**Kick-off memo: folding hexacopter frame**

Our customers build survey and load-carrying drones from their own motors, controllers and batteries. They drive to the site, and a rigid frame of this size doesn't go in a car. We need a bare folding airframe for six rotors, with landing gear. We plan to make 200 a year.

**What it must do**
- Span 1300 mm between opposite arm ends when open, and take 24 inch propellers.
- Stand folded in a crate 700 × 600 mm and 650 mm high inside.
- Be folded and opened by one person without tools or loose parts. The pilot must see whether each arm is locked.
- Fly at up to 33 kg, with 10 kg of payload and 8 kg of battery.
- Take 108 N upward at each arm end (a 2 g pull-up) and 45 N downward (a hard landing with a 0.9 kg power unit). The landing gear takes 2 g at full mass.
- Weigh no more than 3.5 kg bare.
- Leave 250 mm free between the payload carrier and the ground.

**What it must fit**
- Motor mounts that clamp on a 30 mm round, with three 5 mm leads from each motor to the centre.
- Batteries 85 to 120 mm wide, up to 220 mm long and 130 mm high, held by 25 mm straps and changed without dismantling the frame.
- Boards with M3 holes on 30.5 and 45 mm squares, reached from above.
- Panel plugs that need a 23 × 10 mm opening and screws 34 mm apart.

**Conditions:** outdoors in sun and dust, −10 to 40 °C, dry weather only.

**Cost:** parts, assembly and a three-year share of tooling should stay below €1,000 a frame.

Processes and suppliers are open.

The designer's answer:

**What the loads ask**

At 33 kg each rotor lifts 33 × 9.81 / 6 = 54 N in hover, so 108 N at 2 g. A 2 g landing puts 647 N on the gear, or 162 N on each of four legs. The arm root is the hard place, because a short hinge must hold a long lever.

**Design decisions**

1. **The arms fold down.** Arms that pull off would leave loose parts and six plugs to mate. Arms that swing sideways would pass the next hinge by more than 200 mm, so they would have to be stacked at different heights. Folding up would put the 108 N thrust on the latch. Folding down lets thrust press each arm against a solid stop, and the latch holds only the 45 N case.

2. **The hinges sit 211 mm from the centre, and the legs are fixed.** The hinge pins are 517 mm above the floor and the arms swing 92°, which leaves the folded ends about 75 mm off the ground. With pins at a 150 mm radius the arms would be some 60 mm longer and hang about 15 mm off the ground. Fixed legs need no second set of hinges, and the crate has room for them.

3. **The hub is two flat plates.** Thrust gives 108 N × 0.439 m = 47 N·m at a hinge. Two 2 mm plates with 44 mm between them take it as a couple of 47.4 / 0.046 = 1.03 kN in their own planes. A single 4 mm plate, 38 mm wide at the hinge, would bend at 47,400 / (38 × 4² / 6) = 470 MPa. A moulded shell would also work, but the cost aim rules out its tool and hand lay-up.

4. **Thrust goes into a stop.** The arm's sleeve has two ears between the cheeks of a root block. Their noses meet the block about 12 mm above the pin, so the stop carries 47 / 0.012 = 4 kN. It bears on about 38 mm², or 105 MPa, which 7075 aluminium takes easily. The ears are 4.5 mm thick and stand close to the cheeks, to keep the pin's bending short: 2 kN × 4.3 mm on a 6 mm pin is about 410 MPa. Tempered 42CrMo4 yields near 800 MPa.

5. **A hook locks the arm.** A screwed collar would need turning six times and can shake loose. Here a sprung hook drops behind a roller between the ears. The 45 N case gives 19.8 N·m, and at a 10.5 mm lever the hook pulls 1.9 kN. Its face is an arc about its pivot, so the pull doesn't open it. A ramp lets the arm click in as it is lifted. The pivot is an eccentric that takes up 0.35 mm of tolerance and wear each way. The red lever shows above and below the hub, and stands upright only when the arm is locked.

6. **The leads pass through the hinge.** They run inside the arm, under the hook and the pin, and through two 7.5 mm lanes beside the latch spring.

7. **The battery hangs under the hub and the payload under the battery.** Eight hangers hold the upper tray 147 mm below the hub. The side hangers leave 171 mm between them and the front is open, so a pack slides in and the rear pair stops it. The lower tray is also clamped to the four struts and ties them against spreading.

8. **Sheet and tube are carbon and epoxy.** Phenolic laminate would be much cheaper, would insulate the boards and wouldn't screen aerials. But it breaks at roughly 100 MPa in bending, while a 2 g pull-up puts up to 190 MPa beside the plate slots and a 2 g landing puts 164 MPa in the skids. Carbon and epoxy takes roughly 300 MPa when the sheet's fibres lie evenly in four directions and most of the tubes' fibres lie lengthwise. The plates are 1.5 and 2 mm and the tubes have 1 mm walls, sizes that carbon is sold in. Carbon conducts, so the manual must tell the buyer to stand boards on insulating posts and to sleeve leads where they pass an edge. It also screens aerials, which must be led out through the 4 mm holes in the hub plates.

**How 200 frames a year are made**

- **Plates, panels and trays** are routed flat. Inside corners have a radius of at least 0.85 mm, the least being at the ends of the panel slots.
- **Arms (30 × 28 mm), struts (20 × 18 mm) and skids (16 × 14 mm)** are sawn and drilled in jigs.
- **Root blocks, sleeves, latches and hooks** are milled from 7075. The six hinges are identical, so one set of fixtures serves 1,200 of each.
- **Hangers, tray posts, leg sockets and clamps** are milled from 6061. The 7075 tees are turned and milled.
- **Pins, pivots and rollers** are turned from 42CrMo4 and nickel plated. Spacer posts are turned from 6061 bar.
- **The cover** is moulded in ASA, which stands sunlight. It draws straight off its core, so the mould needs no slides, which serves the cost aim.
- **The feet** are moulded in EPDM, and the latch springs are coiled from stainless wire.
- **Bought:** patch-locked screws, nuts, press nuts, hardened 4 mm catch pins, PTFE-lined bushes and printed warning labels.

No cables are fitted. The frame offers hollow arms, tie holes behind each hinge, plug cut-outs and board holes.

**Assembly and service**

1. Build each arm: roller and catch pin into the sleeve, then the tube, its cross screw and the clamp screws.
2. Join lever and hook, and fit them to the block on the pivot. Add the arm, fold pin and nut. Set and lock the eccentric, then fit the spring and its plug from below.
3. Clamp the struts in their sockets. Screw sockets, posts and hangers to the bottom plate, then the six hinge units.
4. Stand the panels in their slots and lower the top plate over the levers. Add the deck and screw down.
5. Fit the upper tray, the lower tray and the clamp caps, then skids, feet and cover. Stick a warning label on the top plate, inward of each lever.

Six screws free the cover and open the way to the boards. An arm comes off with one pin. A latch spring is slower to change, because the bottom plate traps its plug.

**Check against the brief**

- **Span:** met, 1300 mm between the centres of the tube ends.
- **Propellers:** met. Neighbouring arm ends are 650 mm apart, which leaves 40 mm between 24 inch discs centred there. Mounts that sit further in reduce this.
- **Folded size:** met bare, 591 × 508 × 582 mm. The buyer must be asked how high the power units are and whether their propellers fold.
- **Folding without tools:** met in layout. The release force with a power unit fitted is estimated at 27 to 36 N, to be tested.
- **Lock visible:** met. An arm let go just at the hook's tip can hang there, but its lever then leans.
- **Arm-end loads:** met. The fold pin sees 410 of 800 MPa, and at 45 N the hook's back bends at 1,880 N × 5.9 mm / 60 mm³ = 185 MPa, where 7075 yields near 500 MPa. The arm tube sees 108 N × 391 mm / 639 mm³ = 66 MPa. Peaks beside the plate slots are estimated at up to 190 MPa, and the sheet takes roughly 300 MPa, a margin of 300 / 190 = 1.6.
- **2 g landing:** not shown. A skid sees 162 N × 168 mm / 166 mm³ = 164 MPa at the tee, a margin of 300 / 164 = 1.8. But its screw hole lies in the top wall inside the tee, and can triple the stress there. That peak has to be worked out; above 300 MPa the skid needs a thicker wall or a fixing without the hole. A strut sees at most 162 N × 202 mm / 270 mm³ = 121 MPa at its tray clamp.
- **33 kg in flight:** met. At 2 g it puts 108 N on each arm, which is the arm-end load above.
- **Payload and battery:** met at 2 g. Taken as a simple beam between its posts, the lower tray sees 196 N × 176 mm / 4 / 96 mm³ = 90 MPa under a central 10 kg payload, a margin of 300 / 90 = 3.3. The upper tray likewise sees 73 MPa, and 49 MPa between its strap slots. At 1 g, with a stiffness of roughly 45,000 MPa, it sags 98 N × (176 mm)³ / (48 × 45,000 MPa × 72 mm⁴) = 3.4 mm. The upper tray sags by about as much under the battery.
- **Mass:** met, about 3.1 kg by adding up the pieces. Some 1,000 cm³ of sheet and tube at roughly 1.6 g/cm³ make up 1.6 kg of it. That leaves 0.4 kg; to be weighed.
- **Ground clearance:** met, 287 mm under the tray clamps and an estimated 292 mm under the middle of the loaded, sagging tray.
- **Motor mounts and leads:** met with the arms open, by a bare 30 mm tube end and 7.5 mm lanes. The leads bend tightly at the hinge when an arm is folded, which is to be tested.
- **Battery fit:** met, 171 mm wide, 246 mm long and 145 mm high under the screw heads. Strap slots leave 94 or 133 mm between them.
- **Boards and plugs:** met. Board holes lie on 30.5 and 45 mm squares; plug openings are 23 × 10 mm, their screws 34 mm apart. A board on the bottom plate is reached from above once the deck's four screws are out.
- **Sun, dust and temperature:** to be tested.
- **Cost:** not costed. Flat plates, identical hinges and the simple mould serve it. Carbon and epoxy is much dearer than phenolic laminate, and the sum has still to be done with it.

Two more weak spots stay open. Play in the fold pin lets a locked arm rock an estimated 2 to 4.5 mm at its tip until thrust takes it up; the buyer has yet to say whether the controller bears that. Nothing locks an arm when folded, so a catch or strap must be added.

A third isn't solved by its warning: nothing brakes a released arm, so it must be lowered by hand, and one that slips can strike or crush a hand. A label by each lever tells the pilot to hold the arm up before moving the lever, and to keep fingers out of the hinge. Before release the manual must say the same, and the hinge must get a brake.

design.py (build123d, millimetres) builds the pieces and their assembly, and ends with product, the parts list, where each made piece names the folder of its shop programs. Its other words: bodies: what moves as one, the first standing still; joins: how the copies of a body hold; joints: a tree, each at 0 in the pose drawn; after: joints that move first; holds_by: the pair that keeps a setting, or hand, or load; stops: copies that meet at the end of a range; springs: their two ends; order: each copy with the way it comes from, and how far; show: about six seconds of the product at work; carries: the load of its use; yearly: how many are made in a year; spec: the ratings, loads, sizes and flows of such a product; tools: tool points with their payload. Part 1 of 2:

FILE: design.py
"""Umbrella-folding hexacopter frame, 1300 mm, sold without motor mounts."""

from math import acos, atan2, cos, degrees, hypot, radians, sin, tan

from build123d import *


# Tubes: outside, length
TUBE_WALL = 1
ARM_D, ARM_L = 30, 430  # the bare end takes a 30 mm motor mount; the root reaches the floor of its sleeve
STRUT_D, STRUT_L = 20, 510
SKID_D, SKID_L = 16, 500
SLIP_PLAY = 0.05  # of the bores, over tubes that are ground up to 0.05 under size
SLIT, SAW_D, SAW_OVER = 1, 40, 1.5  # clamp slits: width, blade, its depth into the sleeve's bore; the lugs meet before they can crush the tube
LEAD_IN, PIN_LEAD_IN = 0.5, 0.3

# Screw holes
M25, M3, M4, M6 = 2.5, 3, 4, 6
CLEAR_M25, CLEAR_M3 = 2.7, 3.2
PITCH = {M25: 0.45, M3: 0.5, M4: 0.7, M6: 1}
THREAD_DEPTH, DRILL_DEPTH = 7.5, 10
SUNK_M3 = 6.8  # countersink for ISO 10642
PIN_PLAY = 0.04  # turned pins in reamed holes, before plating
KEY, KEY_DEPTH, KEY_DRILLED = 3, 2.2, 3  # socket for a 3 mm hexagon key

# Hub
SPAN, ARMS = 1300, 6
CORNERS = [k * 360 / ARMS for k in range(ARMS)]
PLATE_T = 2
HUB_Z, HUB_H = 497, 44  # underside, room between the plates
FLOOR_Z = HUB_Z + PLATE_T
ROOF_Z = FLOOR_Z + HUB_H
TOP_Z = ROOF_Z + PLATE_T
HUB_FLAT = 174  # centre to edge
PANEL_AT, PANEL_L, PANEL_T = 170.5, 152, 1.5  # centre to inner face
PANEL_PLAY = 0.2
TAB_AT, TAB_L, TAB_SLOT_L, TAB_SLOT_W = 40, 20, 23, 1.7
PORT, PORT_UP = 15, 8
PLUG_AT, PLUG_L, PLUG_W, PLUG_SCREWS = 44, 23, 10, 34
ROUTED_R = 1  # least inside corner of a routed plate
AERIAL_HOLES, AERIAL_D = [(133, 0), (-133, 0), (0, 155), (0, -155)], 4
LEAD_SLOT_AT, LEAD_SLOT = 131, (16, 4)
HATCH, HATCH_CUT, DECK_FLAT, DECK_POSTS = (160, 172), 32, 55, 66
BOARD_SQUARES = (30.5, 45)  # the usual flight controller and power board patterns
FLOOR_WINDOWS, WINDOW_R = [((0, 78), (130, 60)), ((59, 0), (30, 72))], 8  # centre and size, each with its opposite; the battery's leads pass here
TIE_AT, TIE_Y, TIE_D = 148, 8, 4  # a cable tie holds each arm's leads behind its hinge
POST_D = 6.35  # bar as drawn

# Cover
COVER_W, COVER_CUT, COVER_WALL_H, COVER_H, COVER_FLAT, COVER_R = 194, 36, 23, 37, 90, 2
COVER_T, COVER_DRAFT = 1.8, 1.5
COVER_TAB_AT, COVER_TAB_Y, COVER_TAB_W, COVER_TAB_T, COVER_TAB_R = 102.5, 56, 9, 2, 0.8
COVER_KEY = 15  # the rear tab stands aside, so that the arrow can only point forward
COVER_TABS = [(sx * COVER_TAB_AT, sy * COVER_TAB_Y, 90 - sx * 90) for sx in (1, -1) for sy in (1, -1)] + [(COVER_KEY, COVER_TAB_AT, 90), (0, -COVER_TAB_AT, -90)]
COVER_SCREWS = [(x, y) for x, y, _ in COVER_TABS]
COVER_HOLE = 4  # wide, for the moulding's shrinkage and its growth in the sun
ARROW_AT, ARROW_W, ARROW_L, ARROW_DEPTH = 18, 16, 18, 0.5
PRESS_NUT_HOLE = 4.2  # M3 press nut
LABEL, LABEL_T, LABEL_AT = (36, 22), 0.2, 160  # on the top plate, between the screws and inward of each latch slot

# Root block: x outward and z up from the fold pin
FOLD_R, FOLD_UP = 211, 18
FOLD_Z = FLOOR_Z + FOLD_UP
DIHEDRAL, FOLD = 6, 92
BLOCK_W, BLOCK_TOP, BLOCK_BEVEL = 38, HUB_H - FOLD_UP, 0.6
BLOCK_BACK, BLOCK_FOOT, STOP_X = -54.5, -14, -3.5
CHEEK_R, CHEEK_TOP, CHEEK_UNDER = 6.5, 15, 8
NOTCHES = [(-25, -10.5, 11), (-47.5, -33, 8)]  # from, to, bottom
WINDOW = (-47, -21, -14, 0)
MILLED_R = 3.3
TOP_SCREWS, FOOT_SCREWS, SCREW_Y = (-7, -29, -51), (-17.5, -51), 15.25
RELIEF_X, RELIEF_TOP, RELIEF_R = -7, 8.5, 2.5
CHANNEL, CHANNEL_R, SIDE_PLAY = 23.4, 7.2, 0.4
WEB_BACK, WEB_TOP = -39, WINDOW[2]
TAIL_NOTCH_W, TAIL_NOTCH_H, TAIL_NOTCH_BACK = 8.6, 4.5, -27.3
TOWER_W, TOWER_TOP = 8.4, -1  # it shrouds the latch's spring and parts the two lanes for the motor leads
PIN_D, PIN_HEAD_D, PIN_HEAD_T = 6, 8, 2
STUD_L, STUD_RELIEF, STUD_NECK = 4.5, 1.1, 3
END_PLAY = 0.2

# Sleeve: x along the arm from the fold pin
AXIS_UP = 3
SLEEVE_D, SLEEVE_START, SLEEVE_END = 33, 9.2, 48
HEAD_W, HEAD_H, HEAD_BLEND, HEAD_LEAD_IN = 30, 25, 6, 0.8
WAY_D, WAY_W, WAY_LIP = 27, 18, 1  # for the motor leads, with a rounded lip
EAR_R, EAR_BLEND, NOSE_R = 6, 5, 1
EAR_INSIDE = 21  # thin ears load the fold pin close to the cheeks
HEEL_W, HEEL_END, KEEL_DROP = 16, 18, 18  # the heel is the folded arm's stop
LUG_L, LUG_W, LUG_DROP, LUG_SCREW_DROP, LUG_R = 13, 12, 22.5, 19.5, 2.1
LUG_SCREWS = [SLEEVE_END - LUG_L / 4, SLEEVE_END - 3 * LUG_L / 4]
CROSS_SCREW_AT = 24.5
BAND_CUT_W, BAND_CUT_DROP = 3.4, 11.5  # a cross cut behind the lug lets the clamp close, while the root stays a whole ring
SLEEVE_SAW = (42, AXIS_UP - ARM_D / 2 + SAW_OVER - SAW_D / 2)  # the blade's centre at the slit's end
CATCH_D, CATCH_L, CATCH_AT = 4, 28, (1.2, 11)
CATCH_PLAY, CATCH_STOP_D = 0.03, 3.5  # the pin is bonded in, against a step in the far ear
ROLLER_D, ROLLER_L = 7.5, EAR_INSIDE - SIDE_PLAY
BUSH_D, BUSH_L, BUSH_PLAY = 5.5, 4, 0.03  # wrapped bush 4 x 5.5 x 4, ISO 3547
ARM_TIP = (SPAN / 2 - FOLD_R + AXIS_UP * sin(radians(DIHEDRAL))) / cos(radians(DIHEDRAL))
ARM_SEAT = ARM_TIP - ARM_L
FORK = HEAD_W + END_PLAY

# Latch pivot: an eccentric, turned until the hook just drops behind the roller and then locked. It takes up 0.35 each way.
PIVOT_AT, ECCENTRIC, ECCENTRIC_SET = (-19, 4.5), 0.4, 108
PIVOT_D, PIVOT_HEAD_D, PIVOT_END_D = 6, 7, 5
PIVOT_FLOOR, PIVOT_THREAD, PIVOT_DRILLED = 3, 6, 7.5  # the lock screw draws the pivot's end onto this floor
PIVOT_TAPER, PIVOT_TAPER_L = 0.2, 1  # the tapered end clears the foot of the hole, which the reamer doesn't reach
PIVOT_L = BLOCK_W - PIVOT_FLOOR
PIVOT_STEPS = [(BLOCK_W + SIDE_PLAY + side * CHANNEL) / 2 - PIVOT_FLOOR for side in (-1, 1)]

# Latch lever: x outward and z up from the eccentric. It stands upright only when the arm is locked.
LATCH_AT = (PIVOT_AT[0] + ECCENTRIC * cos(radians(ECCENTRIC_SET)), PIVOT_AT[1] + ECCENTRIC * sin(radians(ECCENTRIC_SET)))
LATCH_W, LATCH_T, LATCH_SWING = 7, 2.4, 16
LATCH_DROP, LATCH_R = 3, 1.7  # with the arm folded it drops so far past its seat on the roller
STEM_X, STEM_TOP, STEM_BEND_R, STEM_BEND = -2.5, 26, 16, 45
TAIL_X, TAIL_KNEE, TAIL_TIP = -5, -26, (-9.5, -34)
LATCH_HUB_R, LATCH_HOLE, LATCH_SCREW_AT = 5, 6.2, (8, 3)
KEY_X, KEY_FLAT, KEY_PLAY = 11.5, (0.5, 6.5), 0.05  # the flat by which the lever turns the hook
SPUR_BACK, SPUR_TOP, SPUR_SEAT = -18, 3.5, 1.8  # the spring bears under this spur
SPRING_X, SPRING_D, SPRING_WIRE, SPRING_COILS, SPRING_FREE = -14.5, 4.7, 0.8, 15, 24
SEAT_D, PLUG_H, PLUG_SUNK, PLUG_THREAD = M6 - PITCH[M6], 4, 0.3, 6  # the spring goes in last, from below; the bottom plate traps its plug
SPRING_FOOT = (LATCH_AT[0] + SPRING_X, 0, PLUG_SUNK + PLUG_H - FOLD_UP)
SPRING_L = LATCH_AT[1] + SPUR_SEAT - SPRING_FOOT[2]
LATCH_SLOT_W, TAIL_SLOT = 9.2, (-31, 11)  # in the top plate; in the bottom plate: end, width

# Hook: along and across the line from its pivot to the roller. It holds 20 N m that push an arm down, a pull of 1.9 kN.
HOOK_ROOM = 0.5  # beside each ear, more than hook and sleeve can float together
HOOK_W, HOOK_HUB_W, HOOK_SLOT_PLAY = EAR_INSIDE - 2 * HOOK_ROOM, CHANNEL - SIDE_PLAY, 0.2
HOOK_SCREW_SEAT, HOOK_SCREW_SINK = 6, 5
BARB, BARB_LAND, THROAT_BACK = 3, 0.8, 15.9
HOOK_UNDER, HOOK_BACK = [(THROAT_BACK, -0.8), (12, -3.5)], [(9, 5), (15, 8), (23, 8), (26.6, 4.4), (27, -0.3)]

# Trays
TRAY_T = 1.5
UPPER_TRAY, UPPER_TOP, UPPER_R = (186, 254), 350, 3
LOWER_TRAY, LOWER_TOP, LOWER_R = (346, 256), 297, 30
UPPER_Z, LOWER_Z = UPPER_TOP - TRAY_T, LOWER_TOP - TRAY_T
STRAP_SLOT, STRAP_PITCH, STRAP_ROWS = (5, 30), 60, [(69, 4), (49.5, 3)]
BAR_W, BAR_T, BAR_SCREWS = 13, 5, 8  # hangers and tray posts
HANGER_X, HANGER_PITCH, BACK_HANGER = 88, 90, (42, 122)
HANGER_L = HUB_Z - UPPER_TOP
HANGER_END, RAIL, RUNG, RUNG_R, HANGER_BAYS, EYE_D, EYE_AT = 13, 2, 2, 2.5, 3, 3, 6
TRAY_POST_L = UPPER_Z - LOWER_TOP

# Landing gear
LEAN, STRUT_X, STRUT_Y = 18.5, 120, 60  # the strut's axis under the hub
FOOT_RIB_D, FOOT_D, FOOT_GROOVE_D, FOOT_L, FOOT_END = 28, 26, 24, 29, 4
FOOT_GROOVES, FOOT_GROOVE_W, FOOT_GRIP = (9, 18), 2, 0.8
SKID_Z = FOOT_RIB_D / 2
SKID_X = STRUT_X + (HUB_Z - SKID_Z) * tan(radians(LEAN))
TEE_D, TEE_H, TEE_RING_D, TEE_FLATS, TEE_BOLT, BOLT_SPOT_D = 23.5, 34, 20, 22.4, 28, 7
TEE_SHOULDER, TEE_TAPER = 12.5, 14  # the flanks run out from the ring to this point
TEE_SEAT = 12.5
STRUT_IN = STRUT_L + TEE_SEAT - (HUB_Z - SKID_Z) / cos(radians(LEAN))  # so far it reaches into the hub
SOCKET_D, SOCKET_L, SOCKET_FLANGE, SOCKET_WAY = 24, 32, 8, 16
FLANGE, FLANGE_R = [(-18.5, 8), (-5, 24), (5, 24), (17.5, 8)], 4  # half of its outline
SOCKET_SCREW_Y, SOCKET_EAR_Y, SOCKET_EAR_T = 18, 14, 4
SPIGOT_D, SPIGOT_H, SPIGOT_X, SPIGOT_PLAY = 27.9, 17, -2, 0.1
RIB_OUT, RIB_W, PINCH_OUT, PINCH_AT = 18.5, 12, 15.2, 27.5
SOCKET_SAW_OVER, SOCKET_SAW_AT = 3.5, 14  # the slit runs through the barrel and into the flange, so that the jaws can close
SOCKET_SAW = (-STRUT_D / 2 + SOCKET_SAW_OVER - SAW_D / 2, -SOCKET_SAW_AT)
CLAMP_H, CLAMP_RING, CLAMP_GAP, CLAMP_R = 8, (28, 25), 1.5, 1.7
CLAMP_EARS, CLAMP_SCREW_Y, CLAMP_EAR_T, CAP_EAR_T, CLAMP_STEM_W = 38, 15.5, 6, 4, 10
CLAMP_Z = LOWER_Z - CLAMP_H / 2
CLAMP_X = STRUT_X + (HUB_Z - CLAMP_Z) * tan(radians(LEAN))
TRAY_SCREW_X = 162
SKID_HOLES = [SKID_L / 2 - STRUT_Y, SKID_L / 2 + STRUT_Y]

ON = (Align.CENTER, Align.CENTER, Align.MIN)
UNDER = (Align.CENTER, Align.CENTER, Align.MAX)
FLIP, TO_X, TO_Y, FROM_Y = Rot(180, 0, 0), Rot(0, 90, 0), Rot(-90, 0, 0), Rot(90, 0, 0)


def turned(point, angle):
    """A point of the plane, turned about the origin."""
    c, s = cos(radians(angle)), sin(radians(angle))
    return (point[0] * c - point[1] * s, point[0] * s + point[1] * c)


def four(x, y):
    return [(sx * x, sy * y) for sx in (1, -1) for sy in (1, -1)]


def near(sketch, *points):
    """The corners of a sketch that lie nearest to these points."""
    return [sketch.vertices().sort_by_distance((*p, 0))[0] for p in points]


def outline(*points):
    """A polygon whose corners may be given either way round."""
    area = sum(a[0] * b[1] - b[0] * a[1] for a, b in zip(points, points[1:] + points[:1]))
    return points if area > 0 else points[::-1]


def lever_edge(x, height, swing):
    """Where an upright edge of the latch lever crosses this height above the fold pin, when the lever has swung so far."""
    return LATCH_AT[0] + (x - (height - LATCH_AT[1]) * sin(radians(swing))) / cos(radians(swing))


def block_screws(rows):
    return [turned((FOLD_R + x, y), a) for a in CORNERS for x in rows for y in (SCREW_Y, -SCREW_Y)]


def bar_screws(places):
    return [(x + dx, y + dy) for x, y, a in places for dx, dy in (turned((s * BAR_SCREWS / 2, 0), a) for s in (1, -1))]


HANGERS = [(sx * HANGER_X, k * HANGER_PITCH, 90) for sx in (1, -1) for k in (-1, 0, 1)] + [(sx * BACK_HANGER[0], BACK_HANGER[1], 0) for sx in (1, -1)]
TRAY_POSTS = [(x, y, 90) for x, y in four(HANGER_X, STRUT_Y)]
LEG_POSTS = four(STRUT_X, STRUT_Y - SOCKET_SCREW_Y) + four(STRUT_X, STRUT_Y + SOCKET_SCREW_Y)
CENTRE_POSTS = four(DECK_POSTS / 2, DECK_POSTS / 2)
BOARD_HOLES = [p for side in BOARD_SQUARES for p in four(side / 2, side / 2)]
PIN_L = BLOCK_W + END_PLAY
TAIL_STOP = lever_edge(TAIL_X - LATCH_T / 2, TAIL_NOTCH_H - FOLD_UP, -LATCH_DROP)  # the front of the tower


# ---------------------------------------------------------------- hub


def hub_sketch(tip, rows):
    """What both hub plates share: a hexagon with a tongue at each corner, panel slots and screw holes."""
    root = (HUB_FLAT - BLOCK_W / 2 * sin(radians(30))) / cos(radians(30))
    roots = [turned((root, y), a) for a in CORNERS for y in (-BLOCK_W / 2, BLOCK_W / 2)]
    tips = [turned((FOLD_R + tip, y), a) for a in CORNERS for y in (-BLOCK_W / 2, BLOCK_W / 2)]
    with BuildSketch() as plan:
        Polygon(*[p for k in range(0, 2 * ARMS, 2) for p in (roots[k], tips[k], tips[k + 1], roots[k + 1])], align=None)
        fillet(near(plan, *roots), 4)
        fillet(near(plan, *tips), 2)
        with PolarLocations(PANEL_AT + PANEL_T / 2, ARMS, 30), Locations((0, TAB_AT), (0, -TAB_AT)):
            SlotOverall(TAB_SLOT_L, TAB_SLOT_W, rotation=90, mode=Mode.SUBTRACT)
        with Locations(*block_screws(rows), *LEG_POSTS):
            Circle(CLEAR_M3 / 2, mode=Mode.SUBTRACT)
        with Locations(*bar_screws(HANGERS)):
            Circle(CLEAR_M25 / 2, mode=Mode.SUBTRACT)
        with Locations(*AERIAL_HOLES):
            Circle(AERIAL_D / 2, mode=Mode.SUBTRACT)
        with Locations((0, LEAD_SLOT_AT), (0, -LEAD_SLOT_AT)):
            SlotOverall(*LEAD_SLOT, mode=Mode.SUBTRACT)
    return plan.sketch


def make_top_plate():
    # The inner end of each latch slot is the latch's stop.
    inner = lever_edge(STEM_X - LATCH_T / 2, BLOCK_TOP + PLATE_T, LATCH_SWING)
    outer = lever_edge(STEM_X + LATCH_T / 2, BLOCK_TOP + PLATE_T, -LATCH_DROP) + 0.5
    shared = hub_sketch(STOP_X, TOP_SCREWS)
    with BuildPart() as plate:
        with BuildSketch():
            add(shared)
            with PolarLocations(FOLD_R + (inner + outer) / 2, ARMS):
                RectangleRounded(outer - inner, LATCH_SLOT_W, ROUTED_R, mode=Mode.SUBTRACT)
            with BuildSketch(mode=Mode.SUBTRACT) as hatch:
                Rectangle(*HATCH)
                chamfer(hatch.vertices(), HATCH_CUT)
                fillet(hatch.vertices(), WINDOW_R)
            with Locations(*COVER_SCREWS):
                Circle(PRESS_NUT_HOLE / 2, mode=Mode.SUBTRACT)
        extrude(amount=PLATE_T)
    return plate.part


def make_bottom_plate():
    shared = hub_sketch(BLOCK_FOOT, FOOT_SCREWS)
    with BuildPart() as plate:
        with BuildSketch():
            add(shared)
            with PolarLocations(FOLD_R + BLOCK_FOOT, ARMS):
                RectangleRounded(2 * (BLOCK_FOOT - TAIL_SLOT[0]), TAIL_SLOT[1], MILLED_R, mode=Mode.SUBTRACT)
            with Locations(*four(STRUT_X + SPIGOT_X, STRUT_Y)):
                Circle((SPIGOT_D + SPIGOT_PLAY) / 2, mode=Mode.SUBTRACT)
            with Locations(*CENTRE_POSTS, *BOARD_HOLES):
                Circle(CLEAR_M3 / 2, mode=Mode.SUBTRACT)
            for (x, y), size in FLOOR_WINDOWS:
                with Locations((x, y), (-x, -y)):
                    RectangleRounded(*size, WINDOW_R, mode=Mode.SUBTRACT)
            with PolarLocations(TIE_AT, ARMS), Locations((0, TIE_Y), (0, -TIE_Y)):
                Circle(TIE_D / 2, mode=Mode.SUBTRACT)
        extrude(amount=PLATE_T)
    return plate.part


def make_deck():
    with BuildPart() as deck:
        with BuildSketch() as plan:
            RegularPolygon(DECK_FLAT, ARMS, major_radius=False)
            fillet(plan.vertices(), 6)
            with Locations(*CENTRE_POSTS, *BOARD_HOLES):
                Circle(CLEAR_M3 / 2, mode=Mode.SUBTRACT)
        extrude(amount=PLATE_T)
    return deck.part


def make_plain_panel():
    height = HUB_H - PANEL_PLAY
    with BuildPart() as panel:
        with BuildSketch() as plan:
            Rectangle(PANEL_L, height)
            with Locations((TAB_AT, 0), (-TAB_AT, 0)):
                Rectangle(TAB_L, height + 2 * PLATE_T)
            fillet(near(plan, *four(TAB_AT - TAB_L / 2, height / 2), *four(TAB_AT + TAB_L / 2, height / 2)), ROUTED_R)
        extrude(amount=PANEL_T)
    return panel.part


def make_port_panel():
    blank = make_plain_panel()
    with BuildPart() as panel:
        add(blank)
        with BuildSketch():
            with Locations((0, PORT_UP)):
                RectangleRounded(PORT, PORT, ROUTED_R)
            for side in (1, -1):
                with Locations((side * PLUG_AT, 0)):
                    SlotOverall(PLUG_L, PLUG_W)
                    with Locations((side * PLUG_L / 4, 0)):
                        RectangleRounded(PLUG_L / 2, PLUG_W, ROUTED_R)
                    with Locations((PLUG_SCREWS / 2, 0), (-PLUG_SCREWS / 2, 0)):
                        Circle(CLEAR_M3 / 2)
        extrude(amount=PANEL_T, mode=Mode.SUBTRACT)
    return panel.part


def make_spacer_post():
    with BuildPart() as post:
        Cylinder(POST_D / 2, HUB_H, align=ON)
        chamfer(post.edges().filter_by(GeomType.CIRCLE), 0.3)
        with Locations(Pos(0, 0, HUB_H), Rot(180, 0, 0)):
            tapped(M3)
    return post.part


def tapped(d, depth=THREAD_DEPTH, drilled=DRILL_DEPTH):
    """A blind tapped hole, down from each current location."""
    Cylinder(d / 2, depth, align=UNDER, mode=Mode.SUBTRACT)
    Cylinder((d - PITCH[d]) / 2, drilled, align=UNDER, mode=Mode.SUBTRACT)


def cover_body(inset):
    """An octagon under a hipped roof, so much smaller all round."""
    half = COVER_W / 2 - inset
    eaves = COVER_FLAT + (COVER_W - COVER_FLAT) * COVER_H / (COVER_H - COVER_WALL_H)
    with BuildPart() as body:
        with BuildSketch() as plan:
            Rectangle(2 * half, 2 * half)
            chamfer(plan.vertices(), COVER_CUT - inset * (2 - 2**0.5))
        extrude(amount=COVER_H, taper=COVER_DRAFT)
        with BuildSketch(Plane.XY.offset(-inset)):
            Rectangle(eaves, eaves)
        with BuildSketch(Plane.XY.offset(COVER_H - inset)):
            Rectangle(COVER_FLAT, COVER_FLAT)
        loft(ruled=True, mode=Mode.INTERSECT)
        fillet(body.edges().filter_by_position(Axis.Z, 1, COVER_H), COVER_R - inset / 2)
    return body.part


def make_cover():
    outside, room = cover_body(0), cover_body(COVER_T)
    slope = degrees(atan2(COVER_H - COVER_WALL_H, (COVER_W - COVER_FLAT) / 2))
    with BuildPart() as cover:
        add(outside)
        with BuildSketch():
            with Locations(*[Pos(x, y) * Rot(0, 0, a) * Pos(-COVER_TAB_W / 2, 0) for x, y, a in COVER_TABS]):
                SlotOverall(2 * COVER_TAB_W, COVER_TAB_W)
            with Locations(*COVER_SCREWS):
                Circle(COVER_HOLE / 2, mode=Mode.SUBTRACT)
        extrude(amount=COVER_TAB_T)
        roots = cover.edges().filter_by_position(Axis.Z, 0.1, COVER_TAB_T)
        fillet([edge for edge in roots if max(abs(edge.center().X), abs(edge.center().Y)) <= COVER_W / 2], COVER_TAB_R)
        add(room, mode=Mode.SUBTRACT)
        # The sunk arrow tells the pilot which side is the nose.
        with BuildSketch(Plane(Pos(0, -COVER_FLAT / 2, COVER_H) * Rot(slope, 0, 0))):
            Polygon((ARROW_W / 2, -ARROW_AT), (-ARROW_W / 2, -ARROW_AT), (0, -ARROW_AT - ARROW_L), align=None)
        extrude(amount=ARROW_DEPTH, dir=(0, 0, 1), both=True, mode=Mode.SUBTRACT)
    return cover.part


# ---------------------------------------------------------------- hinge and arm


def make_root_block():
    # The front of foot and web is the plane that the folded sleeve's heel meets.
    hang = radians(FOLD - DIHEDRAL)
    toe = ((AXIS_UP - KEEL_DROP + FOLD_UP * cos(hang)) / sin(hang), -FOLD_UP)
    instep = turned((CHEEK_UNDER, AXIS_UP - KEEL_DROP), DIHEDRAL - FOLD)
    knee = Vector(RELIEF_X, (RELIEF_X * cos(hang) - CHEEK_UNDER) / sin(hang))
    touch = turned((CHEEK_R, 0), degrees(atan2(knee.Y, knee.X) + acos(CHEEK_R / knee.length)))
    notches = [p for x0, x1, z in NOTCHES for p in ((x1, BLOCK_TOP), (x1, z), (x0, z), (x0, BLOCK_TOP))]
    with BuildPart() as block:
        with BuildSketch(Plane.XZ) as side:
            with BuildLine():
                Polyline((CHEEK_R, 0), (CHEEK_R, CHEEK_TOP), (STOP_X, CHEEK_TOP), (STOP_X, BLOCK_TOP), *notches, (BLOCK_BACK, BLOCK_TOP), (BLOCK_BACK, -FOLD_UP), toe, instep, knee, touch)
                RadiusArc(touch, (CHEEK_R, 0), -CHEEK_R)
            make_face()
            fillet(near(side, (STOP_X, CHEEK_TOP), instep, *[p for p in notches if p[1] < BLOCK_TOP]), MILLED_R)
            fillet(near(side, (CHEEK_R, CHEEK_TOP)), 1.5)
        extrude(amount=BLOCK_W / 2, both=True)
        # The windows go in as far as the spring's tower, and so open a lane for the motor leads on each side of it.
        with BuildSketch(Plane.XZ.offset(TOWER_W / 2), Plane.XZ.offset(-BLOCK_W / 2)):
            with Locations(((WINDOW[0] + WINDOW[1]) / 2, (WINDOW[2] + WINDOW[3]) / 2)):
                RectangleRounded(WINDOW[1] - WINDOW[0], WINDOW[3] - WINDOW[2], MILLED_R)
        extrude(amount=(BLOCK_W - TOWER_W) / 2, mode=Mode.SUBTRACT)
        cheeks = block.faces().sort_by(Axis.Y)
        chamfer(cheeks[0].edges() + cheeks[-1].edges(), BLOCK_BEVEL)
        # Channel for the latch and the leads, which pass under the hook and the fold pin; a web is left at the bottom.
        with Locations((0, 0, TOWER_TOP)):
            Box(3 * HUB_H, CHANNEL, HUB_H, align=ON, mode=Mode.SUBTRACT)
        with BuildSketch(Plane.XY.offset(WEB_TOP)), Locations((TAIL_STOP, 0)):
            RectangleRounded(HUB_H, CHANNEL, CHANNEL_R, align=(Align.MIN, Align.CENTER))
        extrude(amount=HUB_H, mode=Mode.SUBTRACT)
        with BuildSketch(Plane.XY.offset(-FOLD_UP)), Locations((WEB_BACK, 0)):
            RectangleRounded(HUB_H, CHANNEL, MILLED_R, align=(Align.MAX, Align.CENTER))
        extrude(amount=HUB_H, mode=Mode.SUBTRACT)
        with BuildSketch(Plane.XY.offset(-FOLD_UP)), Locations((TAIL_NOTCH_BACK, 0)):
            RectangleRounded(HUB_H, TAIL_NOTCH_W, LATCH_R, align=(Align.MIN, Align.CENTER))
        extrude(amount=TAIL_NOTCH_H, mode=Mode.SUBTRACT)
        # Fork for the sleeve, with a lead-in. Its floor is the stop that carries the thrust.
        with BuildSketch(Plane.XY.offset(-FOLD_UP)):
            mouth = [(STOP_X, FORK / 2), (CHEEK_R - LEAD_IN, FORK / 2), (CHEEK_R, FORK / 2 + LEAD_IN)]
            Polygon(*outline(*mouth, *[(x, -y) for x, y in reversed(mouth)]), align=None)
        extrude(amount=HUB_H, mode=Mode.SUBTRACT)
        with BuildSketch(Plane.YZ.offset(RELIEF_X)), Locations((0, RELIEF_TOP)):
            RectangleRounded(FORK, HUB_H, RELIEF_R, align=(Align.CENTER, Align.MAX))
        extrude(amount=2 * CHEEK_R, mode=Mode.SUBTRACT)
        with Locations(Pos(0, -BLOCK_W / 2, 0) * FROM_Y):
            CounterSinkHole(PIN_D / 2, PIN_D / 2 + PIN_LEAD_IN, BLOCK_W, 90)
        with Locations(Pos(PIVOT_AT[0], BLOCK_W / 2, PIVOT_AT[1]) * TO_Y):
            CounterSinkHole(PIVOT_HEAD_D / 2, PIVOT_HEAD_D / 2 + PIN_LEAD_IN, BLOCK_W / 2, 90)
            Cylinder(PIVOT_END_D / 2, PIVOT_L, align=UNDER, mode=Mode.SUBTRACT)
        with Locations(Pos(PIVOT_AT[0], -BLOCK_W / 2, PIVOT_AT[1]) * FROM_Y):
            CounterSinkHole(CLEAR_M3 / 2, SUNK_M3 / 2, PIVOT_FLOOR, 90)
        with Locations(Pos(SPRING_FOOT[0], 0, -FOLD_UP) * FLIP):
            tapped(M6, PLUG_THREAD, HUB_H)
        with Locations(*[(x, y, BLOCK_TOP) for x in TOP_SCREWS for y in (SCREW_Y, -SCREW_Y)]):
            tapped(M3)
        with Locations(*[Pos(x, y, -FOLD_UP) * FLIP for x in FOOT_SCREWS for y in (SCREW_Y, -SCREW_Y)]):
            tapped(M3)
    return block.part


def barrel_section(half, blend):
    """The sleeve's barrel, blended into a polygon whose right half is given from the top down."""
    radius = SLEEVE_D / 2
    with BuildSketch() as section:
        Circle(radius)
        Polygon(*outline(*half, *[(-x, y) for x, y in reversed(half)]), align=None)
        fillet([v for v in section.vertices() if abs(Vector(v).length - radius) < 0.01 and abs(v.Y) > 1], blend)
    return section.sketch


def make_sleeve():
    axis = Plane.YZ.shift_origin((0, 0, AXIS_UP))
    top, lug_start = AXIS_UP + HEAD_H / 2, SLEEVE_END - LUG_L
    nose = ((STOP_X + top * sin(radians(DIHEDRAL))) / cos(radians(DIHEDRAL)), top)
    neck = turned((STOP_X, (EAR_R**2 - STOP_X**2) ** 0.5), -DIHEDRAL)
    heel = [(HEAD_W / 2, -AXIS_UP - EAR_R), (HEEL_W / 2, -KEEL_DROP)]
    lug = [(LUG_W / 2, 0), (LUG_W / 2, -LUG_DROP)]
    lengths = [
        (barrel_section([(HEAD_W / 2, HEAD_H / 2), *heel], HEAD_BLEND), SLEEVE_START, ARM_SEAT),
        (barrel_section([(HEAD_W / 2, 0), *heel], HEAD_BLEND), ARM_SEAT, HEEL_END),
        (barrel_section(lug, HEAD_BLEND), HEEL_END, lug_start),
        (barrel_section(lug, LUG_R), lug_start, SLEEVE_END),
    ]
    with BuildPart() as sleeve:
        for section, start, end in lengths:
            with BuildSketch(axis.offset(start)):
                add(section)
            extrude(amount=end - start)
        # Behind the lug only a shallow keel is left, for the cross screw's thread.
        with Locations((lug_start, 0, AXIS_UP - KEEL_DROP)):
            Box(SLEEVE_END, SLEEVE_D, LUG_DROP, align=(Align.MAX, Align.CENTER, Align.MAX), mode=Mode.SUBTRACT)
        fillet(sleeve.edges().filter_by(Axis.Y).group_by(Axis.Z)[0], LUG_R)
        with BuildSketch(Plane.XZ.offset(EAR_INSIDE / 2), Plane.XZ.offset(-HEAD_W / 2)) as ears:
            with BuildLine():
                Polyline((0, -EAR_R), (SLEEVE_START, -EAR_R), (SLEEVE_START, top), nose, neck)
                ThreePointArc(neck, (-EAR_R, 0), (0, -EAR_R))
            make_face()
            fillet(near(ears, neck), EAR_BLEND)
            fillet(near(ears, nose), NOSE_R)
        extrude(amount=(HEAD_W - EAR_INSIDE) / 2)
        with Locations(*[Pos(0, y, top) * Rot(45, 0, 0) for y in (HEAD_W / 2, -HEAD_W / 2)]):
            Box(SLEEVE_END, HEAD_LEAD_IN * 2**0.5, HEAD_LEAD_IN * 2**0.5, mode=Mode.SUBTRACT)
        with BuildSketch(axis.offset(SLEEVE_START)) as way:
            Circle(WAY_D / 2)
            Rectangle(WAY_W, ARM_D, mode=Mode.INTERSECT)
            fillet(way.vertices(), MILLED_R)
        extrude(amount=ARM_SEAT - SLEEVE_START, mode=Mode.SUBTRACT)
        shoulder = sleeve.faces().filter_by(Axis.X).sort_by(Axis.X)[0]
        fillet([*shoulder.inner_wires()[0].edges(), shoulder.edges().sort_by(Axis.Z)[0]], WAY_LIP)
        with Locations(axis.offset(SLEEVE_END)):
            CounterSinkHole((ARM_D + SLIP_PLAY) / 2, (ARM_D + SLIP_PLAY) / 2 + LEAD_IN, SLEEVE_END - ARM_SEAT, 90)
        with Locations(Pos(0, -HEAD_W / 2, 0) * FROM_Y):
            CounterSinkHole(PIN_D / 2, PIN_D / 2 + PIN_LEAD_IN, HEAD_W, 90)
        with Locations(Pos(CATCH_AT[0], HEAD_W / 2, CATCH_AT[1]) * TO_Y):
            CounterSinkHole((CATCH_D + CATCH_PLAY) / 2, (CATCH_D + CATCH_PLAY) / 2 + PIN_LEAD_IN, (HEAD_W + CATCH_L) / 2, 90)
            Cylinder(CATCH_STOP_D / 2, HEAD_W, align=UNDER, mode=Mode.SUBTRACT)
        with BuildSketch(Plane.XZ), Locations((SLEEVE_SAW[0] + SAW_D / 2, SLEEVE_SAW[1])):
            SlotCenterToCenter(SAW_D, SAW_D)
        extrude(amount=SLIT / 2, both=True, mode=Mode.SUBTRACT)
        with BuildSketch(Plane.XZ), Locations((lug_start - BAND_CUT_W / 2, AXIS_UP - LUG_DROP)):
            SlotOverall(2 * (LUG_DROP - BAND_CUT_DROP), BAND_CUT_W, rotation=90)
        extrude(amount=SLEEVE_D, both=True, mode=Mode.SUBTRACT)
        with Locations(*[Pos(x, 0, AXIS_UP - LUG_SCREW_DROP) * TO_Y for x in LUG_SCREWS]):
            Cylinder(CLEAR_M25 / 2, LUG_W, align=ON, mode=Mode.SUBTRACT)
            Cylinder(M25 / 2, LUG_W, align=UNDER, mode=Mode.SUBTRACT)
        with Locations((CROSS_SCREW_AT, 0, AXIS_UP)):
            Cylinder(CLEAR_M3 / 2, SLEEVE_D, align=ON, mode=Mode.SUBTRACT)
            Cylinder(M3 / 2, SLEEVE_D, align=UNDER, mode=Mode.SUBTRACT)
    return sleeve.part


def make_roller():
    with BuildPart() as roller:
        Cylinder(ROLLER_D / 2, ROLLER_L, align=ON)
        Hole(BUSH_D / 2)
        chamfer(roller.edges().filter_by(GeomType.CIRCLE), PIN_LEAD_IN)
    return roller.part


def make_latch():
    bend = turned((STEM_BEND_R, 0), STEM_BEND)
    tip = (STEM_X - STEM_BEND_R + bend[0], STEM_TOP + bend[1])
    corners = [(SPUR_BACK, SPUR_TOP), (SPUR_BACK, 0), (1, -LATCH_HUB_R), (KEY_X, KEY_FLAT[0]), (KEY_X, KEY_FLAT[1])]
    body = [*corners[:2], (TAIL_X, 0), (TAIL_X, -LATCH_HUB_R), *corners[2:]]
    roots = [(STEM_X - LATCH_T / 2, LATCH_HUB_R), (STEM_X + LATCH_T / 2, LATCH_HUB_R), (TAIL_X - LATCH_T / 2, 0), (TAIL_X + LATCH_T / 2, -LATCH_HUB_R)]
    with BuildPart() as latch:
        with BuildSketch(Plane.XZ) as side:
            with BuildLine():
                Line((STEM_X, 0), (STEM_X, STEM_TOP))
                RadiusArc((STEM_X, STEM_TOP), tip, -STEM_BEND_R)
                offset(amount=LATCH_T / 2)
            make_face()
            with BuildLine():
                FilletPolyline((TAIL_X, 0), (TAIL_X, TAIL_KNEE), TAIL_TIP, radius=4)
                offset(amount=LATCH_T / 2)
            make_face()
            Polygon(*body, align=None)
            fillet(near(side, *roots), LATCH_R)
            fillet(near(side, *corners), 0.5)
            Circle(LATCH_HOLE / 2, mode=Mode.SUBTRACT)
            with Locations(LATCH_SCREW_AT):
                Circle(M25 / 2, mode=Mode.SUBTRACT)
        extrude(amount=LATCH_W / 2, both=True)
        with Locations((SPRING_X, 0, 0)):
            Cylinder(SEAT_D / 2, SPUR_SEAT, align=ON, mode=Mode.SUBTRACT)
    return latch.part


def make_hook():
    # The face is an arc about the pivot, so the arm's weight neither opens nor pinches it. The throat's roof seats on the roller.
    catch = Vector(turned(CATCH_AT, DIHEDRAL)) - Vector(LATCH_AT)
    roof, radius = ROLLER_D / 2, catch.length + ROLLER_D / 2
    root, barb = (((radius**2 - across**2) ** 0.5, across) for across in (roof, -BARB))
    with BuildPart() as hook:
        with BuildSketch(Plane(Plane.XZ.location * Rot(0, 0, degrees(atan2(catch.Y, catch.X))))) as side:
            with BuildLine():
                Polyline(root, (THROAT_BACK, roof), *HOOK_UNDER, (0, -LATCH_HUB_R))
                ThreePointArc((0, -LATCH_HUB_R), (-LATCH_HUB_R, 0), (0, LATCH_HUB_R))
                # The last stretch is the ramp that the roller lifts as the arm comes up.
                Polyline((0, LATCH_HUB_R), *HOOK_BACK, (barb[0] + BARB_LAND, -BARB), barb)
                RadiusArc(barb, root, -radius)
            make_face()
            fillet(near(side, root, (THROAT_BACK, roof), HOOK_BACK[0]), MILLED_R)
            fillet(near(side, *HOOK_BACK[1:], HOOK_UNDER[0]), 1)
        extrude(amount=HOOK_HUB_W / 2, both=True)
        # The screw draws the lever against one wall of the slot, so the slot's play lies on the other side.
        with BuildSketch(Plane.XY):
            with Locations((KEY_X + KEY_PLAY, LATCH_W / 2)):
                Rectangle(HUB_H, LATCH_W + HOOK_SLOT_PLAY, align=(Align.MAX, Align.MAX))
            with Locations(*[(LATCH_HUB_R + HUB_H / 2, s * (HOOK_W + HOOK_HUB_W) / 2) for s in (1, -1)]):
                Rectangle(HUB_H, HOOK_HUB_W)
        extrude(amount=HUB_H, both=True, mode=Mode.SUBTRACT)
        with Locations(Pos(0, HOOK_HUB_W / 2, 0) * TO_Y):
            CounterSinkHole(PIVOT_D / 2, PIVOT_D / 2 + LEAD_IN, HOOK_HUB_W, 90)
        with Locations(Pos(LATCH_SCREW_AT[0], HOOK_SCREW_SEAT, LATCH_SCREW_AT[1]) * TO_Y):
            Cylinder(HOOK_SCREW_SINK / 2, HOOK_W, align=ON, mode=Mode.SUBTRACT)
            Cylinder(CLEAR_M25 / 2, HOOK_SCREW_SEAT, align=UNDER, mode=Mode.SUBTRACT)
    return hook.part


def keyed(blank, end):
    """A pin with a hexagon socket in the end face at this place."""
    with BuildPart() as pin:
        add(blank)
        with Locations(end):
            Cylinder(KEY / 2, KEY_DRILLED, align=UNDER, mode=Mode.SUBTRACT)
        with BuildSketch(Plane(end)):
            RegularPolygon(KEY / 2, 6, major_radius=False)
        extrude(amount=-KEY_DEPTH, mode=Mode.SUBTRACT)
    return pin.part


def make_latch_pivot():
    end, middle, head = ((d - PIN_PLAY) / 2 for d in (PIVOT_END_D, PIVOT_D, PIVOT_HEAD_D))
    first, second = PIVOT_STEPS
    with BuildPart() as pivot:
        with BuildSketch(Plane.XZ) as half:
            Polygon((0, 0), (end - PIVOT_TAPER, 0), (end, PIVOT_TAPER_L), (end, first), (head, first + head - end), (head, PIVOT_L), (0, PIVOT_L), align=None)
            chamfer(near(half, (head, PIVOT_L)), PIN_LEAD_IN)
        revolve(axis=Axis.Z)
        with BuildSketch(), Locations((ECCENTRIC, 0)):
            Circle(PIVOT_HEAD_D)
            Circle(middle, mode=Mode.SUBTRACT)
        extrude(amount=second, mode=Mode.SUBTRACT)
        with Locations(FLIP):
            tapped(M3, PIVOT_THREAD, PIVOT_DRILLED)
    return keyed(pivot.part, Pos(0, 0, PIVOT_L))


def make_fold_pin():
    shank, head, tip = (PIN_D - PIN_PLAY) / 2, PIN_HEAD_D / 2, PIN_L + STUD_L
    stud = [(STUD_NECK / 2, PIN_L), (STUD_NECK / 2, PIN_L + STUD_RELIEF), (M4 / 2, PIN_L + STUD_RELIEF), (M4 / 2, tip), (0, tip)]
    with BuildPart() as pin:
        with BuildSketch(Plane.XZ) as half:
            Polygon((0, -PIN_HEAD_T), (head, -PIN_HEAD_T), (head, 0), (shank, 0), (shank, PIN_L), *stud, align=None)
            chamfer(near(half, (head, -PIN_HEAD_T), (M4 / 2, tip)), LEAD_IN)
            chamfer(near(half, (shank, PIN_L)), PIN_LEAD_IN)
        revolve(axis=Axis.Z)
    return keyed(pin.part, Pos(0, 0, -PIN_HEAD_T) * FLIP)


def ring(outside, bore, length):
    with BuildPart() as tube:
        with BuildSketch():
            Circle(outside / 2)
            Circle(bore / 2, mode=Mode.SUBTRACT)
        extrude(amount=length)
    return tube.part


def make_latch_spring():
    return ring(SPRING_D, SPRING_D - 2 * SPRING_WIRE, SPRING_L)


def drilled_tube(d, length, holes, walls=2):
    """A tube with M3 clearance holes along x, through the near wall or both."""
    blank = ring(d, d - 2 * TUBE_WALL, length)
    with BuildPart() as tube:
        add(blank)
        with Locations(*[Pos(d / 2, 0, z) * TO_X for z in holes]):
            Cylinder(CLEAR_M3 / 2, walls * d / 2, align=UNDER, mode=Mode.SUBTRACT)
    return tube.part


def make_arm():
    return drilled_tube(ARM_D, ARM_L, [CROSS_SCREW_AT - ARM_SEAT])


# ---------------------------------------------------------------- trays


def make_upper_tray():
    with BuildPart() as tray:
        with BuildSketch():
            RectangleRounded(*UPPER_TRAY, UPPER_R)
            for x, count in STRAP_ROWS:
                with GridLocations(2 * x, STRAP_PITCH, 2, count):
                    SlotOverall(STRAP_SLOT[1], STRAP_SLOT[0], rotation=90, mode=Mode.SUBTRACT)
            with Locations(*bar_screws(HANGERS + TRAY_POSTS)):
                Circle(CLEAR_M25 / 2, mode=Mode.SUBTRACT)
        extrude(amount=TRAY_T)
    return tray.part


def make_lower_tray():
    with BuildPart() as tray:
        with BuildSketch():
            RectangleRounded(*LOWER_TRAY, LOWER_R)
            with Locations(*bar_screws(TRAY_POSTS)):
                Circle(CLEAR_M25 / 2, mode=Mode.SUBTRACT)
            with Locations(*four(TRAY_SCREW_X, STRUT_Y)):
                Circle(CLEAR_M3 / 2, mode=Mode.SUBTRACT)
        extrude(amount=TRAY_T)
    return tray.part


def tapped_bar(length):
    with BuildPart() as bar:
        Box(BAR_W, BAR_T, length, align=ON)
        with Locations(Pos(0, 0, length), Rot(180, 0, 0)), GridLocations(BAR_SCREWS, 0, 2, 1):
            tapped(M25)
    return bar.part


def make_tray_post():
    return tapped_bar(TRAY_POST_L)


def make_hanger():
    blank = tapped_bar(HANGER_L)
    pitch = (HANGER_L - 2 * HANGER_END + RUNG) / HANGER_BAYS
    with BuildPart() as hanger:
        add(blank)
        with BuildSketch(Plane.XZ), Locations((0, HANGER_L / 2)):
            with GridLocations(0, pitch, 1, HANGER_BAYS):
                RectangleRounded(BAR_W - 2 * RAIL, pitch - RUNG, RUNG_R)
            with GridLocations(0, HANGER_L - 2 * EYE_AT, 1, 2):
                Circle(EYE_D / 2)
        extrude(amount=BAR_T, both=True, mode=Mode.SUBTRACT)
    return hanger.part


# ---------------------------------------------------------------- landing gear


def make_leg_socket():
    """Along the strut, z up; the origin is where the strut's axis meets the underside of the hub."""
    hub = Plane(Rot(0, LEAN, 0))
    flange = FLANGE + [(x, -y) for x, y in reversed(FLANGE)]
    with BuildPart() as socket:
        with BuildSketch(Plane.XY.offset(-SOCKET_FLANGE)) as plan:
            Polygon(*outline(*flange), align=None)
            fillet(plan.vertices(), FLANGE_R)
        extrude(amount=2 * SOCKET_FLANGE)
        split(bisect_by=hub, keep=Keep.BOTTOM)
        with Locations(hub), Locations(*[(0, s * (SOCKET_EAR_Y + SOCKET_D / 2), -SOCKET_EAR_T) for s in (1, -1)]):
            Box(2 * SOCKET_D, SOCKET_D, SOCKET_D, align=UNDER, mode=Mode.SUBTRACT)
        with BuildSketch(Plane.XY.offset(-SOCKET_L)) as barrel:
            Circle(SOCKET_D / 2)
            Rectangle(RIB_OUT, RIB_W, align=(Align.MAX, Align.CENTER))
            fillet(near(barrel, (-SOCKET_D / 2, RIB_W / 2), (-SOCKET_D / 2, -RIB_W / 2)), MILLED_R)
        extrude(amount=SOCKET_L - SOCKET_FLANGE)
        with BuildSketch(hub), Locations((SPIGOT_X, 0)):
            Circle(SPIGOT_D / 2)
        extrude(amount=SPIGOT_H)
        chamfer(socket.faces().sort_by(Axis(hub.origin, hub.z_dir))[-1].edges(), LEAD_IN)
        with Locations(Pos(0, 0, -SOCKET_L) * Rot(180, 0, 0)):
            CounterSinkHole((STRUT_D + SLIP_PLAY) / 2, (STRUT_D + SLIP_PLAY) / 2 + LEAD_IN, SOCKET_L + STRUT_IN, 90)
        Cylinder(SOCKET_WAY / 2, 2 * SOCKET_L, mode=Mode.SUBTRACT)
        with Locations(hub), Locations((0, SOCKET_SCREW_Y), (0, -SOCKET_SCREW_Y)):
            Cylinder(CLEAR_M3 / 2, SOCKET_D, mode=Mode.SUBTRACT)
        with BuildSketch(Plane.XZ), Locations((SOCKET_SAW[0], SOCKET_SAW[1] - SAW_D / 2)):
            SlotCenterToCenter(SAW_D, SAW_D, rotation=90)
        extrude(amount=SLIT / 2, both=True, mode=Mode.SUBTRACT)
        with Locations(Pos(-PINCH_OUT, 0, -PINCH_AT) * Rot(-90, 0, 0)):
            Cylinder(CLEAR_M25 / 2, RIB_W, align=ON, mode=Mode.SUBTRACT)
            Cylinder(M25 / 2, RIB_W, align=UNDER, mode=Mode.SUBTRACT)
    return socket.part


def make_strut():
    return drilled_tube(STRUT_D, STRUT_L, [TEE_BOLT - TEE_SEAT])


def make_skid():
    return drilled_tube(SKID_D, SKID_L, SKID_HOLES, walls=1)


def half_clamp(side, ear, stem=0):
    """One side of a level ring round the leaning strut."""
    face = CLAMP_GAP / 2 + ear
    with BuildPart() as half:
        with BuildSketch() as plan:
            SlotOverall(*CLAMP_RING)
            RectangleRounded(2 * face, CLAMP_EARS, 1.5)
            fillet(near(plan, *four(face, CLAMP_RING[1] / 2 - 1)), CLAMP_R)
            if stem:
                SlotCenterToCenter(2 * stem, CLAMP_STEM_W)
                fillet(near(plan, *four(CLAMP_RING[0] / 2, CLAMP_STEM_W / 2)), MILLED_R)
        extrude(amount=CLAMP_H / 2, both=True)
        split(bisect_by=Plane.YZ.offset(side * CLAMP_GAP / 2), keep=Keep.TOP if side > 0 else Keep.BOTTOM)
        Cylinder(STRUT_D / 2, 4 * CLAMP_H, rotation=(0, -LEAN, 0), mode=Mode.SUBTRACT)
        with Locations((0, CLAMP_SCREW_Y), (0, -CLAMP_SCREW_Y)):
            Cylinder((M25 if stem else CLEAR_M25) / 2, 3 * face, rotation=(0, 90, 0), mode=Mode.SUBTRACT)
        if stem:
            with Locations((-stem, 0)):
                Hole(M3 / 2)
    return half.part


def make_tray_clamp():
    return half_clamp(-1, CLAMP_EAR_T, CLAMP_X - TRAY_SCREW_X)


def make_clamp_cap():
    return half_clamp(1, CAP_EAR_T)


def make_tee():
    """The strut along z, the skid along y, both in closed bores. The bolt pins the strut; a screw in the socket's floor pins the skid."""
    ring_r = TEE_RING_D / 2
    with BuildPart() as tee:
        with Locations((0, 0, -ring_r)):
            Cylinder(TEE_D / 2, TEE_H + ring_r, align=ON)
        with BuildSketch(Plane.XZ):
            Circle(ring_r)
            Polygon((ring_r, 0), (TEE_SHOULDER, TEE_TAPER), (TEE_SHOULDER, TEE_H), (-TEE_SHOULDER, TEE_H), (-TEE_SHOULDER, TEE_TAPER), (-ring_r, 0), align=None)
            Circle((SKID_D + SLIP_PLAY) / 2, mode=Mode.SUBTRACT)
        extrude(amount=TEE_D, both=True, mode=Mode.INTERSECT)
        with Locations((0, 0, TEE_H)):
            CounterSinkHole((STRUT_D + SLIP_PLAY) / 2, (STRUT_D + SLIP_PLAY) / 2 + LEAD_IN, TEE_H - TEE_SEAT, 90)
        Cylinder(M3 / 2, TEE_SEAT, align=ON, mode=Mode.SUBTRACT)
        with Locations(*[Pos(s * TEE_FLATS / 2, 0, TEE_BOLT) * Rot(0, s * 90, 0) for s in (1, -1)]):
            Cylinder(CLEAR_M3 / 2, TEE_D, mode=Mode.SUBTRACT)
            Cylinder(BOLT_SPOT_D / 2, TEE_D, align=ON, mode=Mode.SUBTRACT)
    return tee.part

def make_foot():
    bore = (SKID_D - FOOT_GRIP) / 2
    first, second = FOOT_GROOVES
    band, groove, rib = FOOT_D / 2, FOOT_GROOVE_D / 2, FOOT_RIB_D / 2
    ribs = [(band, first), (groove, first), (groove, first + FOOT_GROOVE_W), (rib, first + FOOT_GROOVE_W), (rib, second), (groove, second), (groove, second + FOOT_GROOVE_W), (band, second + FOOT_GROOVE_W)]
    with BuildPart() as foot:
        with BuildSketch(Plane.XZ) as half:
            Polygon((0, 0), (band, 0), *ribs, (band, FOOT_L), (bore, FOOT_L), (bore, FOOT_END), (0, FOOT_END), align=None)
            fillet(near(half, (band, 0), (band, FOOT_L)), 2.5)
            fillet(near(half, ribs[3], ribs[4]), 1.5)
            fillet(near(half, ribs[0], ribs[7], (bore, FOOT_L)), 0.8)
        revolve(axis=Axis.Z)
    return foot.part


# ---------------------------------------------------------------- bought parts

BUTTON_HEADS = {M25: (4.7, 1.4, 1.5), M3: (5.7, 1.65, 2)}  # ISO 7380: across, high, key
CAP_HEADS = {M25: (4.5, 2.5, 2), M3: (5.5, 3, 2.5)}  # ISO 4762
NUTS = {M3: (5.5, 2.4), M4: (7, 3.2)}  # ISO 4032: across flats, high


def make_screw(d, length, heads=BUTTON_HEADS):
    across, high, key = heads[d]
    with BuildPart() as screw:
        with BuildSketch(Plane.XZ):
            with BuildLine():
                Polyline((0.3 * across + 0.2, high), (0, high), (0, -length), (0.38 * d, -length), (d / 2, 0.12 * d - length), (d / 2, 0), (across / 2, 0))
                if heads is BUTTON_HEADS:
                    Line((across / 2, 0), (across / 2, 0.15 * high))
                    RadiusArc((across / 2, 0.15 * high), (0.3 * across + 0.2, high), -across / 2)
                else:
                    Polyline((across / 2, 0), (across / 2, 0.9 * high), (0.3 * across + 0.2, high))
            make_face()
        revolve(axis=Axis.Z)
        with BuildSketch(Plane.XY.offset(high)):
            RegularPolygon(key / 2, 6, major_radius=False)
        extrude(amount=-0.55 * high, mode=Mode.SUBTRACT)
    return screw.part


def make_lock_screw():
    """ISO 10642 M3 x 8."""
    head, length = 6.72 / 2, 8
    with BuildPart() as screw:
        with BuildSketch(Plane.XZ):
            Polygon((0, 0), (0, -length), (0.4 * M3, -length), (M3 / 2, 0.1 * M3 - length), (M3 / 2, M3 / 2 - head), (head, 0), align=None)
        revolve(axis=Axis.Z)
        with BuildSketch():
            RegularPolygon(1, 6, major_radius=False)
        extrude(amount=-1.3, mode=Mode.SUBTRACT)
    return screw.part


def make_spring_plug():
    """ISO 4026 M6 x 4."""
    with BuildPart() as plug:
        Cylinder(M6 / 2, PLUG_H, align=UNDER)
        chamfer(plug.edges().sort_by(Axis.Z)[0], 0.6)
        with BuildSketch():
            RegularPolygon(KEY / 2, 6, major_radius=False)
        extrude(amount=-1.6, mode=Mode.SUBTRACT)
    return plug.part


def make_nut(d):
    across, high = NUTS[d]
    with BuildPart() as nut:
        Cylinder(across / 3**0.5, high, align=ON)
        chamfer(nut.edges().filter_by(GeomType.CIRCLE), 0.07 * across)
        with BuildSketch():
            RegularPolygon(across / 2, 6, major_radius=False)
            Circle(d / 2, mode=Mode.SUBTRACT)
        extrude(amount=high, mode=Mode.INTERSECT)
    return nut.part


def make_press_nut():
    with BuildPart() as nut:
        Cylinder(6.3 / 2, 1.5, align=ON)
        Cylinder(PRESS_NUT_HOLE / 2, 0.9, align=UNDER)
        Hole(M3 / 2)
    return nut.part


def make_warning_label():
    with BuildPart() as label:
        with BuildSketch():
            RectangleRounded(*LABEL, 2)
        extrude(amount=LABEL_T)
    return label.part


def make_catch_pin():
    with BuildPart() as pin:
        Cylinder(CATCH_D / 2, CATCH_L)
        chamfer(pin.edges().filter_by(GeomType.CIRCLE), 0.15)
    return pin.part


def make_roller_bush():
    """As it sits in its bore."""
    with BuildPart() as bush:
        Cylinder(BUSH_D / 2, BUSH_L, align=ON)
        Hole((CATCH_D + BUSH_PLAY) / 2)
        chamfer(bush.edges().filter_by(GeomType.CIRCLE), 0.15)
    return bush.part


# ---------------------------------------------------------------- places

HINGES = [Rot(0, 0, a) * Pos(FOLD_R, 0, FOLD_Z) for a in CORNERS]
SLEEVES = [hinge * Rot(0, -DIHEDRAL, 0) for hinge in HINGES]
LATCHES = [hinge * Pos(LATCH_AT[0], 0, LATCH_AT[1]) for hinge in HINGES]
ROLLERS = [sleeve * Pos(CATCH_AT[0], 0, CATCH_AT[1]) * TO_Y for sleeve in SLEEVES]
PIVOTS = [hinge * Pos(PIVOT_AT[0], -BLOCK_W / 2, PIVOT_AT[1]) for hinge in HINGES]
PANELS = [Rot(0, 0, a) * Pos(0, -PANEL_AT, FLOOR_Z + (HUB_H - PANEL_PLAY) / 2) * Rot(90, 0, 0) for a in CORNERS]
SIDES = [Rot(0, 0, 0), Rot(0, 0, 180)]
LEGS = [side * Pos(0, y, 0) for side in SIDES for y in (-STRUT_Y, STRUT_Y)]
SOCKETS = [leg * Pos(STRUT_X, 0, HUB_Z) * Rot(0, -LEAN, 0) for leg in LEGS]
TEES = [leg * Pos(SKID_X, 0, SKID_Z) * Rot(0, -LEAN, 0) for leg in LEGS]
CLAMPS = [leg * Pos(CLAMP_X, 0, CLAMP_Z) for leg in LEGS]
SKIDS = [side * Pos(SKID_X, 0, SKID_Z) for side in SIDES]

if __name__ == "__main__":
    plain_panel, port_panel, post = make_plain_panel(), make_port_panel(), make_spacer_post()
    block, sleeve, latch, hook, arm = make_root_block(), make_sleeve(), make_latch(), make_hook(), make_arm()
    fold_pin, pivot, roller, spring = make_fold_pin(), make_latch_pivot(), make_roller(), make_latch_spring()
    hanger, tray_post = make_hanger(), make_tray_post()
    socket, strut, skid, tee, foot = make_leg_socket(), make_strut(), make_skid(), make_tee(), make_foot()
    clamp, cap = make_tray_clamp(), make_clamp_cap()
    catch_pin, bush, plug, lock_screw = make_catch_pin(), make_roller_bush(), make_spring_plug(), make_lock_screw()
    m3x6, m3x8, m3x12, m3x35, m25x8 = (make_screw(*size) for size in ((M3, 6), (M3, 8), (M3, 12), (M3, 35), (M25, 8)))
    pinch_screw, tee_bolt = make_screw(M25, 12, CAP_HEADS), make_screw(M3, 25, CAP_HEADS)
    tee_nut, pin_nut, press_nut = make_nut(M3), make_nut(M4), make_press_nut()
    label = make_warning_label()
    assembly = Compound(children=[
        Pos(0, 0, HUB_Z) * make_bottom_plate(),  # Bottom plate-1
        Pos(0, 0, ROOF_Z) * make_top_plate(),  # Top plate-1
        Pos(0, 0, ROOF_Z) * make_deck(),  # Controller deck-1
        Pos(0, 0, TOP_Z) * make_cover(),  # Cover-1
        *[place * port_panel for place in PANELS[::3]],  # Port panel
        *[place * plain_panel for k, place in enumerate(PANELS) if k % 3],  # Plain panel
        *[Pos(x, y, FLOOR_Z) * post for x, y in LEG_POSTS + CENTRE_POSTS],  # Spacer post
        *[place * block for place in HINGES],  # Root block
        *[place * sleeve for place in SLEEVES],  # Sleeve
        *[place * Pos(ARM_SEAT, 0, AXIS_UP) * TO_X * arm for place in SLEEVES],  # Arm
        *[place * latch for place in LATCHES],  # Latch
        *[place * hook for place in LATCHES],  # Hook
        *[place * Pos(0, -BLOCK_W / 2, 0) * TO_Y * fold_pin for place in HINGES],  # Fold pin
        *[place * Pos(0, PIVOT_FLOOR, 0) * Rot(0, -ECCENTRIC_SET, 0) * TO_Y * pivot for place in PIVOTS],  # Latch pivot
        *[place * Pos(0, 0, -ROLLER_L / 2) * roller for place in ROLLERS],  # Roller
        *[place * Pos(SPRING_FOOT) * spring for place in HINGES],  # Latch spring
        Pos(0, 0, UPPER_Z) * make_upper_tray(),  # Upper tray-1
        Pos(0, 0, LOWER_Z) * make_lower_tray(),  # Lower tray-1
        *[Pos(x, y, UPPER_TOP) * Rot(0, 0, a) * hanger for x, y, a in HANGERS],  # Hanger
        *[Pos(x, y, LOWER_TOP) * Rot(0, 0, a) * tray_post for x, y, a in TRAY_POSTS],  # Tray post
        *[place * socket for place in SOCKETS],  # Leg socket
        *[place * Pos(0, 0, TEE_SEAT) * strut for place in TEES],  # Strut
        *[place * clamp for place in CLAMPS],  # Tray clamp
        *[place * cap for place in CLAMPS],  # Clamp cap
        *[place * tee for place in TEES],  # Tee
        *[place * Pos(0, -SKID_L / 2, 0) * Rot(0, -90 - LEAN, 0) * TO_Y * skid for place in SKIDS],  # Skid
        *[place * end * Pos(0, -SKID_L / 2 - FOOT_END, 0) * TO_Y * foot for place in SKIDS for end in SIDES],  # Foot
        *[place * Pos(0, PIN_L - BLOCK_W / 2, 0) * TO_Y * pin_nut for place in HINGES],  # Pin nut
        *[place * FROM_Y * lock_screw for place in PIVOTS],  # Lock screw
        *[place * Pos(SPRING_FOOT[0], 0, PLUG_SUNK - FOLD_UP) * FLIP * plug for place in HINGES],  # Spring plug
        *[place * Pos(LATCH_SCREW_AT[0], HOOK_SCREW_SEAT, LATCH_SCREW_AT[1]) * TO_Y * m25x8 for place in LATCHES],  # Hook screw
        *[place * catch_pin for place in ROLLERS],  # Catch pin
        *[place * Pos(0, 0, z) * bush for place in ROLLERS for z in (-ROLLER_L / 2, ROLLER_L / 2 - BUSH_L)],  # Roller bush
        *[place * Pos(CROSS_SCREW_AT, 0, AXIS_UP - KEEL_DROP) * FLIP * m3x35 for place in SLEEVES],  # Cross screw
        *[place * Pos(x, LUG_W / 2, AXIS_UP - LUG_SCREW_DROP) * TO_Y * pinch_screw for place in SLEEVES for x in LUG_SCREWS],  # Sleeve screw
        *[Pos(x, y, TOP_Z) * m3x8 for x, y in block_screws(TOP_SCREWS) + LEG_POSTS + CENTRE_POSTS],  # Top screw
        *[Pos(x, y, HUB_Z) * FLIP * m3x8 for x, y in block_screws(FOOT_SCREWS) + CENTRE_POSTS],  # Bottom screw
